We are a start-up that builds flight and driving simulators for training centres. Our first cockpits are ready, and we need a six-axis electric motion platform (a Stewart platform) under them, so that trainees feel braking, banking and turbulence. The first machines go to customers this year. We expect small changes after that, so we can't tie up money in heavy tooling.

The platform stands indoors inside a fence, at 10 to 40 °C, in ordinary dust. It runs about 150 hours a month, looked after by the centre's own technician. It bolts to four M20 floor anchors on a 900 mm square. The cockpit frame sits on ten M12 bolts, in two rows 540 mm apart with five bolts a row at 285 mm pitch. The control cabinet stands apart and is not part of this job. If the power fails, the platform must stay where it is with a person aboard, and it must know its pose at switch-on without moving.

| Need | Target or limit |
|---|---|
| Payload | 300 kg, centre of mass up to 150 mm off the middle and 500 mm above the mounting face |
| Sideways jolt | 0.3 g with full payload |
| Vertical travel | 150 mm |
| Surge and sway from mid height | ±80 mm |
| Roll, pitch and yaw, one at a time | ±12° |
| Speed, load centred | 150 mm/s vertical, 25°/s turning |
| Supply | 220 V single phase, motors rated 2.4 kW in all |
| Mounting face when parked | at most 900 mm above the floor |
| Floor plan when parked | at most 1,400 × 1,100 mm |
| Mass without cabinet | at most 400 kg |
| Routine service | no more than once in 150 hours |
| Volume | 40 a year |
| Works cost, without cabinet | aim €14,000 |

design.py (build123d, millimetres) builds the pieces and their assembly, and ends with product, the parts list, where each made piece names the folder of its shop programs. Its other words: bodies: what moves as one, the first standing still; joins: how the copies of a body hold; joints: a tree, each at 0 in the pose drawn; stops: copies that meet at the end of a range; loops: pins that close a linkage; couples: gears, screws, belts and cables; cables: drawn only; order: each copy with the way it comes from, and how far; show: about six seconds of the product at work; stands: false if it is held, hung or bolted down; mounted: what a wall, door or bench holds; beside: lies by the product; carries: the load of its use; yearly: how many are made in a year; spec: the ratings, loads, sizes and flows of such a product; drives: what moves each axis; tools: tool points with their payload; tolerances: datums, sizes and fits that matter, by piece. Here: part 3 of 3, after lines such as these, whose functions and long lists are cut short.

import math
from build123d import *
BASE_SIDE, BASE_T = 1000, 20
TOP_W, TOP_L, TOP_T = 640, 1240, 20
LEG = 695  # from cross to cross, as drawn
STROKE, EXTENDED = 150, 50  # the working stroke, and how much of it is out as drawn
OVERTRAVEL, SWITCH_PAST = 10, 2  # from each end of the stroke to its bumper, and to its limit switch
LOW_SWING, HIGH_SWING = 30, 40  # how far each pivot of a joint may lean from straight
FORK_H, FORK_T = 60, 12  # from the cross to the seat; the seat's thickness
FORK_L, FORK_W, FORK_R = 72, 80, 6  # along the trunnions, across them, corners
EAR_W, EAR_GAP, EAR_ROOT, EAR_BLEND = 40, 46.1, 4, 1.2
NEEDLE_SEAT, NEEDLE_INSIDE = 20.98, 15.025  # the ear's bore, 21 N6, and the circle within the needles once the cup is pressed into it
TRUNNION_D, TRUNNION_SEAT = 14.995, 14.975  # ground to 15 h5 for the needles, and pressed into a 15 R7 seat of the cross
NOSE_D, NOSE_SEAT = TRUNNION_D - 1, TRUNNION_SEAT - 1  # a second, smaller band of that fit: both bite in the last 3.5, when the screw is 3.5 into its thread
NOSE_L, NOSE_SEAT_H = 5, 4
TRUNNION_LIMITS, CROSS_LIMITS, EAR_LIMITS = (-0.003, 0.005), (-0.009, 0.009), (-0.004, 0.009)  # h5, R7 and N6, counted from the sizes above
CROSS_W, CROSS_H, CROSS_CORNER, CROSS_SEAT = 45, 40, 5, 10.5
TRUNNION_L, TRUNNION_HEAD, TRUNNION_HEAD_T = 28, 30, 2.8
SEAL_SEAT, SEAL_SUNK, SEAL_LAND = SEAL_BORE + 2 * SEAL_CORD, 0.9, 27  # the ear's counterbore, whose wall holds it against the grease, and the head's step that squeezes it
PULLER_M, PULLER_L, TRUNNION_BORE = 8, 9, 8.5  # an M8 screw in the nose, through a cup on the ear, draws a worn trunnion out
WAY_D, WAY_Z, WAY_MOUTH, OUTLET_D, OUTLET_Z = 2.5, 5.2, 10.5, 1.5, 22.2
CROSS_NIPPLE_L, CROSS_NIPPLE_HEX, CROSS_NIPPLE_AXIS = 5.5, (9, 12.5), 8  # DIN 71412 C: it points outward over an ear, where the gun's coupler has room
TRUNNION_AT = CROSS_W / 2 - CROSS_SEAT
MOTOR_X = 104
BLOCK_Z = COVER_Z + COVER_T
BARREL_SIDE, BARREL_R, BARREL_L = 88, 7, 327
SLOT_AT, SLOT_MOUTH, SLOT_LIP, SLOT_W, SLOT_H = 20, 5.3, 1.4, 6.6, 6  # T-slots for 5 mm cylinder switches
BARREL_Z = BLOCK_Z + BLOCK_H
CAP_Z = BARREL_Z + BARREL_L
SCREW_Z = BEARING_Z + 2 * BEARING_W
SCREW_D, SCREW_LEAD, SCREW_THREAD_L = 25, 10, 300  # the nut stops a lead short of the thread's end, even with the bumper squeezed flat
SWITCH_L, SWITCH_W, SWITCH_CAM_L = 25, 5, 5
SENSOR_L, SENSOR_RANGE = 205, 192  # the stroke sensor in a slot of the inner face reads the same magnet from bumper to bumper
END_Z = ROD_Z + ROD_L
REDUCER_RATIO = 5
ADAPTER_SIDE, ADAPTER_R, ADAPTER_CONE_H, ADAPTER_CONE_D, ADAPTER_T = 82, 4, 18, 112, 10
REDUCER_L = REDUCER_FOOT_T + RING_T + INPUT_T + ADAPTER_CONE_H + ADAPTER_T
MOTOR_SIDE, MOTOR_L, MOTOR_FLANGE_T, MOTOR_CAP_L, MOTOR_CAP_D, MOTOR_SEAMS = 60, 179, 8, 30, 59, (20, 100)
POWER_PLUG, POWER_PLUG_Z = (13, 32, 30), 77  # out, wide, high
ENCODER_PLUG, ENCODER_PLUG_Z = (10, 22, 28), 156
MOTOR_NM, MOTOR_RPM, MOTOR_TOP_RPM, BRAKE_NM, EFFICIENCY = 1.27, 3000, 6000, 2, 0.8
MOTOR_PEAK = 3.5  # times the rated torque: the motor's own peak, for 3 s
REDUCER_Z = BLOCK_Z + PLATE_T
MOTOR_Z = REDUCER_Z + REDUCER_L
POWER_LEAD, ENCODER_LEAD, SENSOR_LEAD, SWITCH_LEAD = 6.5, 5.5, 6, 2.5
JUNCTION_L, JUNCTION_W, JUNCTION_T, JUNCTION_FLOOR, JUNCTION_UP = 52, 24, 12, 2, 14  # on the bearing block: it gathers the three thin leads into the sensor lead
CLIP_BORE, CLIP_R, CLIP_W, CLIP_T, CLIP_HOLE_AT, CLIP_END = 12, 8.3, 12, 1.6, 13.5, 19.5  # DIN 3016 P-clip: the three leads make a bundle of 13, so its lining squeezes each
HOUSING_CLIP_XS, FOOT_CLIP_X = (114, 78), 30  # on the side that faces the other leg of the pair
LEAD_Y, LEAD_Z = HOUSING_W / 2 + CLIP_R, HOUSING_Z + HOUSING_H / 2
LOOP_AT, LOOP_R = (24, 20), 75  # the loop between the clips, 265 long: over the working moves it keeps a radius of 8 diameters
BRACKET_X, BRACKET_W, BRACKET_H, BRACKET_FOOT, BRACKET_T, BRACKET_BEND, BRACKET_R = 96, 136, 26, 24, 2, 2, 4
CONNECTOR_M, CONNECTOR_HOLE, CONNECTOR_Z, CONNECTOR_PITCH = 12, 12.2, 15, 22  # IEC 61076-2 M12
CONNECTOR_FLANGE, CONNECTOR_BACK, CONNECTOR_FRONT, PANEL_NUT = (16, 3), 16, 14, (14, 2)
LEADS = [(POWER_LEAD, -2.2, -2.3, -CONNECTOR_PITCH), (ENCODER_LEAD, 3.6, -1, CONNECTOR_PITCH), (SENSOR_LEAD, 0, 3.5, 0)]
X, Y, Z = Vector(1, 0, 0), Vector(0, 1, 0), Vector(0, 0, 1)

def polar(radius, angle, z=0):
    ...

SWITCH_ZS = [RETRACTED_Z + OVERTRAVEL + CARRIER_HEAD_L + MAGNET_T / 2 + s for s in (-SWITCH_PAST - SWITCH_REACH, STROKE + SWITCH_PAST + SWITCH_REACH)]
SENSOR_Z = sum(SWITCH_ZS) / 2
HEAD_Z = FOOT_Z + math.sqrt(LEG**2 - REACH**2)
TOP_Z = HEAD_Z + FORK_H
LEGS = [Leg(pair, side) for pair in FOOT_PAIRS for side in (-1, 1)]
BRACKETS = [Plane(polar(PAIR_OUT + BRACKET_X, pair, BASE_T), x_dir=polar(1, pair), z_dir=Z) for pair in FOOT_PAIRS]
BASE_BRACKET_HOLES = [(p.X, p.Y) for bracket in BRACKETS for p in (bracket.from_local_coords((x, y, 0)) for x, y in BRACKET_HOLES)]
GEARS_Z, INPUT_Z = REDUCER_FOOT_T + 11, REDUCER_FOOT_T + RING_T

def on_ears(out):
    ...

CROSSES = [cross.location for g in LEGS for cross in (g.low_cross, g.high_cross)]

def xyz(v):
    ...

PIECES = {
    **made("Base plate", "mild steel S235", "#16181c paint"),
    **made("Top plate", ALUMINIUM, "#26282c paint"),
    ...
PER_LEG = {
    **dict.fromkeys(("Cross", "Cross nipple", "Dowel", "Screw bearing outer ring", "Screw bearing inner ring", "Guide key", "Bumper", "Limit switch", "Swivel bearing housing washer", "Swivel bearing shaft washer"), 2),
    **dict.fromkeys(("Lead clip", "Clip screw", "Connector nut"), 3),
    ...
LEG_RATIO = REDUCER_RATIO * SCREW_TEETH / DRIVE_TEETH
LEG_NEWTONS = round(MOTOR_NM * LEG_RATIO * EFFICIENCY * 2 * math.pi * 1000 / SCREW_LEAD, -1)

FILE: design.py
LEG_SPEED = round(MOTOR_TOP_RPM / 60 / LEG_RATIO * SCREW_LEAD)
LEG_RANGE = [-EXTENDED - OVERTRAVEL, STROKE - EXTENDED + OVERTRAVEL]
MID = STROKE / 2 - EXTENDED
PAYLOAD = 300
BODIES, JOINS, JOINTS, LOOPS, COUPLES, STOPS, DRIVES, CABLES = {"base": ["Base plate-1"], "top": ["Top plate-1"]}, [], [], [], [], [], [], []


def of_leg(k, *names):
    """All copies of these pieces on leg k."""
    return [f"{name}-{k * PER_LEG.get(name, 1) + i + 1}" for name in names for i in range(PER_LEG.get(name, 1))]


def of_fork(k, f, *names):
    """The copies on one of its forks: 0 foot, 1 lower yoke, 2 upper yoke, 3 head."""
    return [copy for name in names for n in [PER_LEG[name] // 4] for copy in of_leg(k, name)[f * n:(f + 1) * n]]

def mechanism(k, g):
    """Bodies, joins, joints and the drive of one leg."""
    n, axis = k + 1, g.barrel.z_dir
    one = lambda name, i=0: of_leg(k, name)[i]
    fork = lambda f: of_fork(k, f, "Fork", "Fork bolt", "Needle bearing", "Trunnion seal")
    cross = lambda i: [one("Cross", i), one("Cross nipple", i)] + [c for f in (2 * i, 2 * i + 1) for c in of_fork(k, f, "Thrust washer", "Trunnion", "Trunnion screw")]
    BODIES["base"] += fork(0)
    BODIES["top"] += fork(3)
    BODIES.update({
        f"lower cross {n}": cross(0),
        f"cylinder {n}": fork(1) + of_leg(
            k, "Belt housing", "Housing cover", "Housing screw", "Dowel", "Bearing block", "Screw bearing outer ring", "Bearing retainer", "Retainer screw", "Shaft seal", "Bumper", "Barrel",
            "Tie screw", "Limit switch", "Grease plug", "Grease plug washer", "Breather", "Front cap", "Cap screw", "Rod bush", "Wiper", "Reducer plate", "Plate washer", "Plate screw", "Reducer screw",
            "Reducer output housing", "Reducer ring gear", "Reducer input housing", "Servo motor", "Motor screw", "Power plug", "Encoder plug", "Belt",
            "Blanking plug", "Inspection plug", "Stroke sensor", "Junction box", "Junction screw") + of_leg(k, "Lead clip")[:2] + of_leg(k, "Clip screw")[:2],
        f"rod {n}": of_leg(k, "Rod", "Nut carrier", "Ball nut", "Ball nut screw", "Grease nipple", "Guide ring", "Guide key", "Switch magnet", "Rod end", "Rod end set screw", "Carrier set screw", "Swivel bush", "Swivel bearing housing washer"),
        f"screw {n}": of_leg(k, "Ball screw", "Screw bearing inner ring", "Spacer", "Screw locknut", "Tip bush", "Circlip", "Screw pulley", "Screw key", "Screw pulley washer", "Screw pulley screw"),
        f"reducer output {n}": of_leg(k, "Reducer output shaft", "Drive pulley", "Drive key", "Drive pulley washer", "Drive pulley screw"),
        f"rotor {n}": of_leg(k, "Servo motor rotor", "Reducer sun", "Clamp screw"),
        f"swivel {n}": fork(2) + of_leg(k, "Swivel flange", "Swivel bearing shaft washer", "Swivel locknut"),
        f"upper cross {n}": cross(1),
    })
    JOINS.extend([bearing, one("Fork", f), "press"] for f in range(4) for bearing in of_fork(k, f, "Needle bearing"))
    JOINS.extend([copy, one("Cross", f // 2), how] for f in range(4) for name, how in (("Trunnion", "press"), ("Thrust washer", "glue")) for copy in of_fork(k, f, name))
    JOINS.extend([copy, one(holder), how] for name, holder, how in (
        ("Dowel", "Belt housing", "press"), ("Rod bush", "Front cap", "press"), ("Wiper", "Front cap", "press"), ("Swivel bush", "Rod end", "press"),
        ("Shaft seal", "Bearing block", "press"), ("Blanking plug", "Reducer input housing", "press"),
        ("Switch magnet", "Nut carrier", "glue"), ("Circlip", "Ball screw", "snap"), ("Reducer sun", "Servo motor rotor", "clamp"),
        ("Limit switch", "Barrel", "clamp"), ("Stroke sensor", "Barrel", "clamp"),  # each by its own cam, which is drawn as part of it
        ("Power plug", "Servo motor", "press"), ("Encoder plug", "Servo motor", "press"),  # pushed on and held by their own latches
    ) for copy in of_leg(k, name))
    JOINS.extend([[one("Bumper"), one("Bearing block"), "glue"], [one("Bumper", 1), one("Front cap"), "glue"]])

    def hinge(name, on, moves, at, way, **more):
        JOINTS.append({"name": f"{name} {n}", "type": "hinge", "on": on, "moves": moves, "at": xyz(at), "axis": xyz(way), **more})

    def swing(straight, now, pin, limit):
        drawn = math.degrees(math.asin(straight.cross(now).dot(pin)))
        return [round(s * limit - drawn, 1) for s in (-1, 1)]

    low_up, high_up = (cross.z_dir * math.copysign(1, cross.z_dir.Z) for cross in (g.low_cross, g.high_cross))
    motor_axis = g.barrel.from_local_coords((MOTOR_X, 0, REDUCER_Z))
    # The pivots have no stops: their ranges are those that the controller allows, and the forks clear them in any combination
    hinge("foot pivot", "base", f"lower cross {n}", g.low, g.foot.x_dir, range=swing(Z, low_up, g.foot.x_dir, LOW_SWING))
    hinge("lower pivot", f"lower cross {n}", f"cylinder {n}", g.low, g.low_yoke.x_dir, range=swing(low_up, axis, g.low_yoke.x_dir, LOW_SWING))
    JOINTS.append({"name": f"leg {n}", "type": "slide", "on": f"cylinder {n}", "moves": f"rod {n}", "at": xyz(g.low + axis * CAP_Z), "axis": xyz(axis), "range": LEG_RANGE})
    hinge("screw", f"cylinder {n}", f"screw {n}", g.low + axis * SCREW_Z, axis)
    hinge("pulley", f"cylinder {n}", f"reducer output {n}", motor_axis, axis)
    hinge("motor", f"cylinder {n}", f"rotor {n}", motor_axis + axis * REDUCER_L, axis)
    hinge("swivel", f"rod {n}", f"swivel {n}", g.low + axis * END_Z, axis)
    hinge("upper pivot", f"swivel {n}", f"upper cross {n}", g.high, g.high_yoke.x_dir, range=swing(axis, high_up, g.high_yoke.x_dir, HIGH_SWING))
    if k == 0:  # the other five head pivots are the same hinge with the same range, listed as loops
        hinge("head pivot", f"upper cross {n}", "top", g.high, g.head.x_dir, range=swing(high_up, Z, g.head.x_dir, HIGH_SWING))
    else:
        LOOPS.extend({"between": [f"upper cross {n}", "top"], "at": xyz(g.high + g.head.x_dir * s * (FORK_L + EAR_GAP) / 4), "axis": xyz(g.head.x_dir)} for s in (1, -1))  # one at each trunnion
    COUPLES.extend([
        {"follows": f"screw {n}", "drive": f"leg {n}", "ratio": -360 / SCREW_LEAD, "between": [one("Ball screw"), one("Ball nut")], "unit": True},
        {"follows": f"pulley {n}", "drive": f"screw {n}", "between": [one("Drive pulley"), one("Screw pulley")], "belt": one("Belt")},
        {"follows": f"motor {n}", "drive": f"pulley {n}", "ratio": REDUCER_RATIO, "between": [one("Reducer sun"), one("Reducer output shaft")], "unit": True},
    ])
    STOPS.extend({"joint": f"leg {n}", "at": at, "between": [one("Nut carrier"), one("Bumper", i)]} for i, at in enumerate(LEG_RANGE))
    DRIVES.append({"joint": f"leg {n}", "by": [one("Servo motor"), one("Servo motor rotor")], "rated": LEG_NEWTONS, "peak": MOTOR_PEAK * LEG_NEWTONS, "speed": LEG_SPEED, "brake": True})


def rounded(corners, radius):
    """A cable's way: where each bend of that radius begins and ends, and the middle of a square one, with its direction there."""
    ways = [(b - a).normalized() for a, b in zip(corners, corners[1:])]
    out = [(corners[0], ways[0])]
    for corner, a, b in zip(corners[1:], ways, ways[1:]):
        half = math.radians(a.get_angle(b)) / 2
        back, middle = radius * math.tan(half), corner + (b - a).normalized() * (radius / math.cos(half) - radius)
        out += [(corner - a * back, a), *[(middle, (a + b).normalized())] * (half > math.pi / 6), (corner + b * back, b)]
    out.append((corners[-1], ways[-1]))
    return [p for p, before in zip(out, [None] + out) if before is None or (p[0] - before[0]).length > 1]


def wiring(k, g):
    """The thin leads run down their slots into the junction box. Its lead and the motor's two run into the clips on the belt housing, round a loop beside the joint into the clip on the base, and on to the bracket."""
    cylinder, face, in_slot, on_block = f"cylinder {k + 1}", MOTOR_X + MOTOR_SIDE / 2, (BARREL_SIDE - SLOT_H - SLOT_LIP) / 2, BARREL_SIDE / 2 + 2
    power_x, encoder_x = face + POWER_PLUG[0] / 2, face + ENCODER_PLUG[0] / 2
    power_z, encoder_z = MOTOR_Z + POWER_PLUG_Z - POWER_PLUG[2] / 2 - 4, MOTOR_Z + ENCODER_PLUG_Z - ENCODER_PLUG[2] / 2 - 4
    inner, past_plug, adapter, ring = MOTOR_X + ADAPTER_SIDE / 2 + 5.5, -POWER_PLUG[1] / 2 - 5, MOTOR_Z + 8, REDUCER_Z + GEARS_Z
    outer, box_y, box_z = inner + (POWER_LEAD + ENCODER_LEAD) / 2, (BARREL_SIDE + JUNCTION_T) / 2, BLOCK_Z + JUNCTION_UP
    sided = lambda frame, *points: [frame.from_local_coords((x, g.twin * y, z)) for x, y, z in points]
    on = lambda body, way: [[body, xyz(p), xyz(w)] for p, w in way]
    down_slot = lambda z: [(in_slot, z), (in_slot, BARREL_Z + 18), (on_block, BARREL_Z + 2)]
    thin = [[(x, y, z) for y, z in down_slot(at - SWITCH_L / 2) + [(on_block, box_z + JUNCTION_W / 2)]] for x, at in zip((SLOT_AT, -SLOT_AT), SWITCH_ZS)]
    thin.append([(-x, SLOT_AT, z) for x, z in down_slot(SENSOR_Z - SENSOR_L / 2) + [(on_block, box_z)]] + [(-on_block, box_y, box_z), (-JUNCTION_L / 2, box_y, box_z)])
    CABLES.extend({"d": SWITCH_LEAD, "finish": "black rubber", "through": on(cylinder, rounded(sided(g.barrel, *way), 4 * SWITCH_LEAD))} for way in thin)
    upper = [  # each lead's way, and the x and z at which it drops past the cover
        ([(power_x, 0, power_z), (power_x, 0, power_z - 14), (inner, 0, adapter), (inner, 0, ring)], inner, BLOCK_Z + 5),
        ([(encoder_x, 0, encoder_z), (encoder_x, 0, encoder_z - 9), (encoder_x, past_plug, encoder_z - 42), (encoder_x, past_plug, power_z - 14), (outer, -POWER_LEAD, adapter), (outer, -POWER_LEAD, ring)], outer, BLOCK_Z + 5),
        ([(JUNCTION_L / 2, box_y, box_z), (BARREL_SIDE / 2, box_y, box_z)], inner - POWER_LEAD - 1, box_z),
    ]
    for (way, drop, over_cover), (d, aside, over, end_aside) in zip(upper, LEADS):
        radius, y, high, low = 4 * d, LEAD_Y + aside, LEAD_Z + over, CLIP_R - FORK_H - over
        boot, end = BRACKET_X - CONNECTOR_BACK, (LEAD_Y + end_aside, CONNECTOR_Z - FORK_H)
        through = on(cylinder, rounded(sided(g.barrel, *way, (drop, y, over_cover), (drop, y, high), (HOUSING_CLIP_XS[-1] - CLIP_W / 2, y, high)), radius))
        for body, angle in ((cylinder, 135), (f"lower cross {k + 1}", 180), ("base", 225)):
            at, along = Vector(LOOP_AT) + polar(LOOP_R + over, angle), polar(1, angle + 90)
            through.append([body, xyz(sided(g.low_cross, (at.X, y, at.Y))[0]), xyz(g.low_cross.x_dir * along.X + g.low_cross.z_dir * along.Y)])
        through += on("base", rounded(sided(g.foot, (FOOT_CLIP_X - CLIP_W / 2, y, low), (FOOT_CLIP_X + 1.5 * CLIP_W, y, low), (boot - CLIP_W, *end), (boot, *end)), radius))
        CABLES.append({"d": d, "finish": "black rubber", "through": through})


def put(what, way=None, travel=0):
    return {"put": what if isinstance(what, list) else [what], **({"from": xyz(way), "travel": travel} if way is not None else {})}


def group(name, steps, way=None, travel=0):
    return [{"group": name, "steps": steps}, put("@" + name, way, travel)]


def fork_steps(k, f):
    """A fork with its needle bearings pressed in."""
    pin = LEGS[k].forks[f].x_dir
    return [put(of_fork(k, f, "Fork"))] + [put(b, pin * s, 20) for b, s in zip(of_fork(k, f, "Needle bearing"), (1, -1))]


def cross_steps(k, i):
    """A cross with its grease nipple, and its thrust washers bonded into their recesses."""
    washers = [(w, LEGS[k].forks[f].x_dir * s) for f in (2 * i, 2 * i + 1) for w, s in zip(of_fork(k, f, "Thrust washer"), (1, -1))]
    return [put(of_leg(k, "Cross")[i]), put(of_leg(k, "Cross nipple")[i], (LEGS[k].low_cross, LEGS[k].high_cross)[i].z_dir, 10)] + [put(w, way, 10) for w, way in washers]


def pin_steps(k, f):
    """Both trunnions of a fork, each over its seal, which is greased and laid in the ear. They slide in by hand to 3.5 short of home, and their screws draw them into their seats with about 4 kN."""
    steps = []
    for trunnion, seal, screw, s in zip(*(of_fork(k, f, name) for name in ("Trunnion", "Trunnion seal", "Trunnion screw")), (1, -1)):
        way = LEGS[k].forks[f].x_dir * s
        steps += [put(seal, way, 10), put(trunnion, way, 30), put(screw, way, 40)]
    return steps


def leg_steps(k, g):
    n, up, out, side = k + 1, g.barrel.z_dir, g.barrel.x_dir, g.barrel.y_dir
    c = lambda *names: of_leg(k, *names)
    bearings = list(zip(c("Screw bearing outer ring"), c("Screw bearing inner ring")))
    thrusts = list(zip(c("Swivel bearing housing washer"), c("Swivel bearing shaft washer")))
    return [
        put(c("Ball screw", "Ball nut")), put(c("Grease nipple"), side, 15), put(c("Nut carrier"), up, 240), put(c("Ball nut screw"), -up, 210), put(c("Guide ring"), up, 220),
        put(c("Guide key")[0], out, 20), put(c("Guide key")[1], -out, 20), put(c("Switch magnet"), up, 170), put(c("Tip bush"), up, 30), put(c("Circlip"), up, 10), put(c("Rod"), up, 145),
        put(c("Carrier set screw"), side, 30),
        *group(f"bearing block {n}", [
            put(c("Bearing block")), put(c("Shaft seal"), -up, 15), *(put(list(rings), up, 50) for rings in bearings), put(c("Bearing retainer"), up, 30), put(c("Retainer screw"), up, 30), put(c("Bumper")[0], up, 10)], -up, 120),
        put(c("Spacer"), -up, 70), put(c("Screw locknut"), -up, 50),
        # Switches and sensor drop in from the side with their cams open; with the cams turned, as drawn, they come from the barrel's end
        *group(f"barrel {n}", [put(c("Barrel")), put(c("Limit switch", "Stroke sensor"), up, 270), put(c("Grease plug washer"), side, 10), put(c("Grease plug"), side, 15), put(c("Breather"), -side, 10)], up, 450),
        put(c("Housing cover"), -up, 60), put(c("Tie screw"), -up, 125),
        *group(f"front cap {n}", [put(c("Front cap")), put(c("Rod bush"), -up, 40), put(c("Wiper"), up, 15), put(c("Bumper")[1], -up, 10)], up, 160), put(c("Cap screw"), up, 130),
        *group(f"swivel {n}", [
            put(c("Rod end")), put(c("Swivel bush"), -up, 35), put(list(thrusts[0]), up, 15), put(c("Swivel flange"), up, 60), put(list(thrusts[1]), -up, 25), put(c("Swivel locknut"), -up, 15)], up, 50),
        put(c("Rod end set screw"), side, 30), put(c("Junction box"), side * g.twin, 10), put(c("Junction screw"), side * g.twin, 25),
        *group(f"drive {n}", [
            put(c("Reducer output housing", "Reducer ring gear", "Reducer input housing", "Reducer output shaft", "Reducer sun")),
            put(c("Servo motor", "Servo motor rotor"), up, 40), put(c("Motor screw"), up, 200), put(c("Clamp screw"), side, 60), put(c("Blanking plug"), side, 10), put(c("Power plug", "Encoder plug"), out, 20),
            put(c("Reducer plate"), -up, 50), put(c("Reducer screw"), -up, 55), put(c("Drive key"), out, 40), put(c("Drive pulley"), -up, 60),
            put(c("Drive pulley washer"), -up, 10), put(c("Drive pulley screw"), -up, 25)], up, 70),
        *({"put": c(name)[i:i + 2], "path": [xyz(up * lift), xyz(side * s * 40)]} for name, lift in (("Plate washer", 4), ("Plate screw", 23)) for i, s in ((0, 1), (2, -1))),
        put(c("Screw key"), out, 12), put(c("Screw pulley"), -up, 40), put(c("Screw pulley washer"), -up, 10), put(c("Screw pulley screw"), -up, 25),
        {"put": c("Belt"), "in_place": "wound"},  # endless: it goes on with the flanged pulley, sliding onto the plain one while the reducer plate is slack
        *group(f"housing {n}", [put(c("Belt housing")), put(c("Dowel"), up, 15), put(c("Inspection plug"), -up, 15)], -up, 55), put(c("Housing screw"), -up, 90),
        put(c("Lead clip")[:2], side * g.twin, 10), put(c("Clip screw")[:2], side * g.twin, 25),
        *group(f"lower yoke {n}", fork_steps(k, 1), -up, 30), put(of_fork(k, 1, "Fork bolt"), -up, 100),
        *group(f"lower cross {n}", cross_steps(k, 0), -up, 50), *pin_steps(k, 1),
        *group(f"upper yoke {n}", fork_steps(k, 2), up, 10), put(of_fork(k, 2, "Fork bolt"), up, 100),
    ]


def order():
    """The top gets its forks upside down, is turned over and is set on a stand over the base, 80 above its place; the legs are hung from it one by one.

    
    Every screw and set screw goes in with medium threadlocker. The leads are clipped on last, and come off with three screws and three nuts a leg.
    To change a belt, prop the top, open that housing's two clips, undo its six screws and shorten the leg; then take the datum again.
    Each cross is greased until clean grease shows at all four ears: when new, and every 200 hours, with a run through the full moves after it."""
    upper, steps = [put("Top plate-1")], [put("Base plate-1"), put("Earth washer-1", Z, 10), put("Earth screw-1", Z, 25)]
    steps += [put([f"{name}-{i + 1}" for i in range(len(places))], Z, 20) for name, places in (("Connector bracket", BRACKETS), ("Bracket screw", BASE_BRACKET_HOLES))]
    for k in range(len(LEGS)):
        head = fork_steps(k, 3) + group(f"upper cross {k + 1}", cross_steps(k, 1), -Z, 50) + pin_steps(k, 3)
        upper += group(f"head {k + 1}", head, -Z, 10) + [put(of_fork(k, 3, "Fork bolt"), -Z, 100)]
        steps += group(f"foot {k + 1}", fork_steps(k, 0), Z, 10) + [put(of_fork(k, 0, "Fork bolt"), Z, 100)]
    for k, g in enumerate(LEGS):
        upper += group(f"leg {k + 1}", leg_steps(k, g), -g.barrel.z_dir, 60) + pin_steps(k, 2)
    steps += group("top with its legs", upper, Z, 80)
    steps += [step for k in range(len(LEGS)) for step in pin_steps(k, 0)]
    for k, g in enumerate(LEGS):
        out = g.foot.x_dir
        steps += [{"put": of_leg(k, "Power connector", "Encoder connector", "Switch connector"), "path": [xyz(-out * 20), xyz(Z * 30), xyz(out * 150)]},
                  put(of_leg(k, "Connector nut"), out, 130), put(of_leg(k, "Lead clip")[2], Z, 10), put(of_leg(k, "Clip screw")[2], Z, 25)]
    return steps + [put(["Spare bolt-1", "Spare bolt-2"], Z, 20)]


def pose(surge=0, sway=0, heave=0, roll=0, pitch=0, yaw=0, seconds=0.8):
    """The six strokes that put the top in this pose, counted from mid height."""
    centre = Z * HEAD_Z
    move = Pos(centre + Vector(sway, surge, heave + MID)) * Rot(pitch, roll, yaw) * Pos(-centre)
    return {"move": {f"leg {k + 1}": round(((move * Pos(g.high)).position - g.low).length - LEG, 1) for k, g in enumerate(LEGS)}, "seconds": seconds}


for number, leg in enumerate(LEGS):
    mechanism(number, leg)
    wiring(number, leg)
JOINS += [[f"Spare bolt-{i}", "Base plate-1", "rests"] for i in (1, 2)]  # they are picked up before it runs
GREASE_IN = CROSSES[0] * Pos(CROSS_NIPPLE_HEX[0], 0, CROSS_H / 2 + CROSS_NIPPLE_AXIS)
GREASE_OUT = on_ears(TRUNNION_AT)[0] * Pos(0, (TRUNNION_BORE + TRUNNION_D) / 4, OUTLET_Z)
TOLERANCES = {
    "Trunnion": {"datums": [[TRUNNION_D / 2, 0, TRUNNION_L / 2], [(SEAL_LAND + TRUNNION_HEAD) / 4, 0, TRUNNION_L - TRUNNION_HEAD_T]],
                 "features": [{"at": [0, 0, z], "d": d, "size": TRUNNION_LIMITS} for d, z in ((NOSE_D, NOSE_SEAT_H / 2), (TRUNNION_D, TRUNNION_L / 2))]},
    "Cross": {"datums": [xyz(polar(TRUNNION_AT + (NOSE_SEAT_H + CROSS_SEAT) / 2, a, -TRUNNION_SEAT / 2)) for a in (0, 90)],
              "features": [{"at": xyz(polar(TRUNNION_AT + z, a)), "d": d, "size": CROSS_LIMITS} for d, z in ((NOSE_SEAT, NOSE_SEAT_H / 2), (TRUNNION_SEAT, (NOSE_SEAT_H + CROSS_SEAT) / 2)) for a in (0, 90, 180, 270)]},
    "Fork": {"features": [{"at": xyz(X * s * (FORK_L + EAR_GAP) / 4), "d": NEEDLE_SEAT, "size": EAR_LIMITS} for s in (1, -1)]},
}

product = {
    "name": "Six-axis Stewart motion platform",
    "yearly": 40,
    "pieces": PIECES,
    "bodies": BODIES,
    "joins": JOINS,
    "joints": JOINTS,
    "loops": LOOPS,
    "couples": COUPLES,
    "stops": STOPS,
    "tolerances": TOLERANCES,
    # A leg gives 3.7 kN up to 86 mm/s, 1.9 kN at 171 mm/s and 13 kN at the motor's peak; its brake holds 7.3 kN with no help from friction.
    # The payload's centre lies within 150 mm of the plate's middle and 500 mm above it. The controller allows 100 mm sideways, 75 mm of heave and 15 degrees, one at a time.
    # In mixed moves and in jogging it allows only poses in which no leg would bear over 4.8 kN with the full payload at the worst such place and a 0.3 g push from any side, so it needn't know the load.
    # The brake holds 1.5 times that, and 2.5 times the 2.9 kN that a leg bears standing. These poses keep the lower pivots within 27 degrees and the upper within 36, and the top 60 degrees of yaw short of its singular pose.
    # The belt, set to 370 N a strand, pulls 250 N at 4.8 kN and 730 N at the motor's peak, against a working pull of 1200 N. It is looked at every 1000 hours and changed every 10000.
    # Each leg's length is known twice, with no battery and with no move after plugging in: from the motor's encoder, and from the stroke sensor, which reads the rod itself.
    # A safety controller works the pose out again from the stroke sensors, and stops all six legs if it is not an allowed one, or if a leg's two lengths differ by 1.5 mm, as when a belt jumps.
    # Datum: all six legs run in together at 10 mm/s, each until its lower switch opens, which leaves the top level. From any allowed pose a leg bears 3 kN at most on the way. No leg is jogged alone once it is pinned.
    # Each leg's range is listed by itself, though opposed full strokes lie beyond these limits and reach singular poses
    "drives": DRIVES,
    "tools": [{"on": "Top plate-1", "at": [0, 0, round(TOP_Z + TOP_T, 2)], "payload_kg": PAYLOAD}],
    # The cabinet stands apart (220 V single phase, 16 A), and its cables screw onto three connectors a leg on the brackets; no plug fits another's connector. All leads are screened drag-chain cable, and no core is bare on the machine.
    #   Motor rail: one servo drive a leg, 220 V three phase, 2.6 A rated and 9.1 A for 3 s -> power connector -> 6.5 mm lead (4 x 0.5 + 2 x 0.25 mm2) -> motor, earth to its frame.
    #     Each drive limits its motor's current and trips on overload; a 16 A breaker guards all six.
    #   Brake rail: 24 V supply, 0.4 A a brake, switched by that drive's brake output -> power connector -> the same lead -> brake.
    #   Encoder rail: 5 V, 0.15 A from the drive, with a data pair -> encoder connector -> 5.5 mm lead -> encoder.
    #   Switch rail: 24 V, 0.1 A -> switch connector -> 6 mm lead (8 x 0.14 mm2) -> junction box -> three 2.5 mm leads:
    #     lower and upper limit switch -> the drive's two overtravel inputs, which stop it in 4 of the 8 mm that are left; stroke sensor -> an analogue input of the safety controller.
    #   Earth: the site's lead goes under the earth screw on the base's bare pad, each motor has its own earth core, and each connector's shell is earthed. The top carries nothing live; a powered payload brings its own earth.
    #   The legs and joints can crush, so it runs inside a fence. Its gate or the stop button trips the two-channel safety controller: the drives stop the legs in 0.1 s, the brakes drop, and then the torque is taken off.
    "cables": CABLES,
    "order": order(),
    "show": [pose(heave=70), pose(heave=-70, seconds=1.1), pose(pitch=15, seconds=1), pose(roll=15), pose(yaw=15, seconds=0.7), pose(sway=100, seconds=0.6), pose(surge=100, seconds=0.6), pose(heave=-MID, seconds=0.6)],
    "carries": [{"on": ["Top plate-1"], "newtons": round(PAYLOAD * 9.81)}],
    "beside": ["Spare bolt-1", "Spare bolt-2"],
    "stands": False,
    "mounted": ["Base plate-1"],
    "spec": {"size": [TOP_L, BASE_SIDE, round(TOP_Z + TOP_T)], "grams": 320000, "volts": 220, "watts": 2400,
             "flows": [{"of": "grease", "bar": 10, "in": xyz(GREASE_IN.position), "out": xyz(GREASE_OUT.position), "bore": 1}]},  # one of the 48 like ways from a nipple to a bearing
}
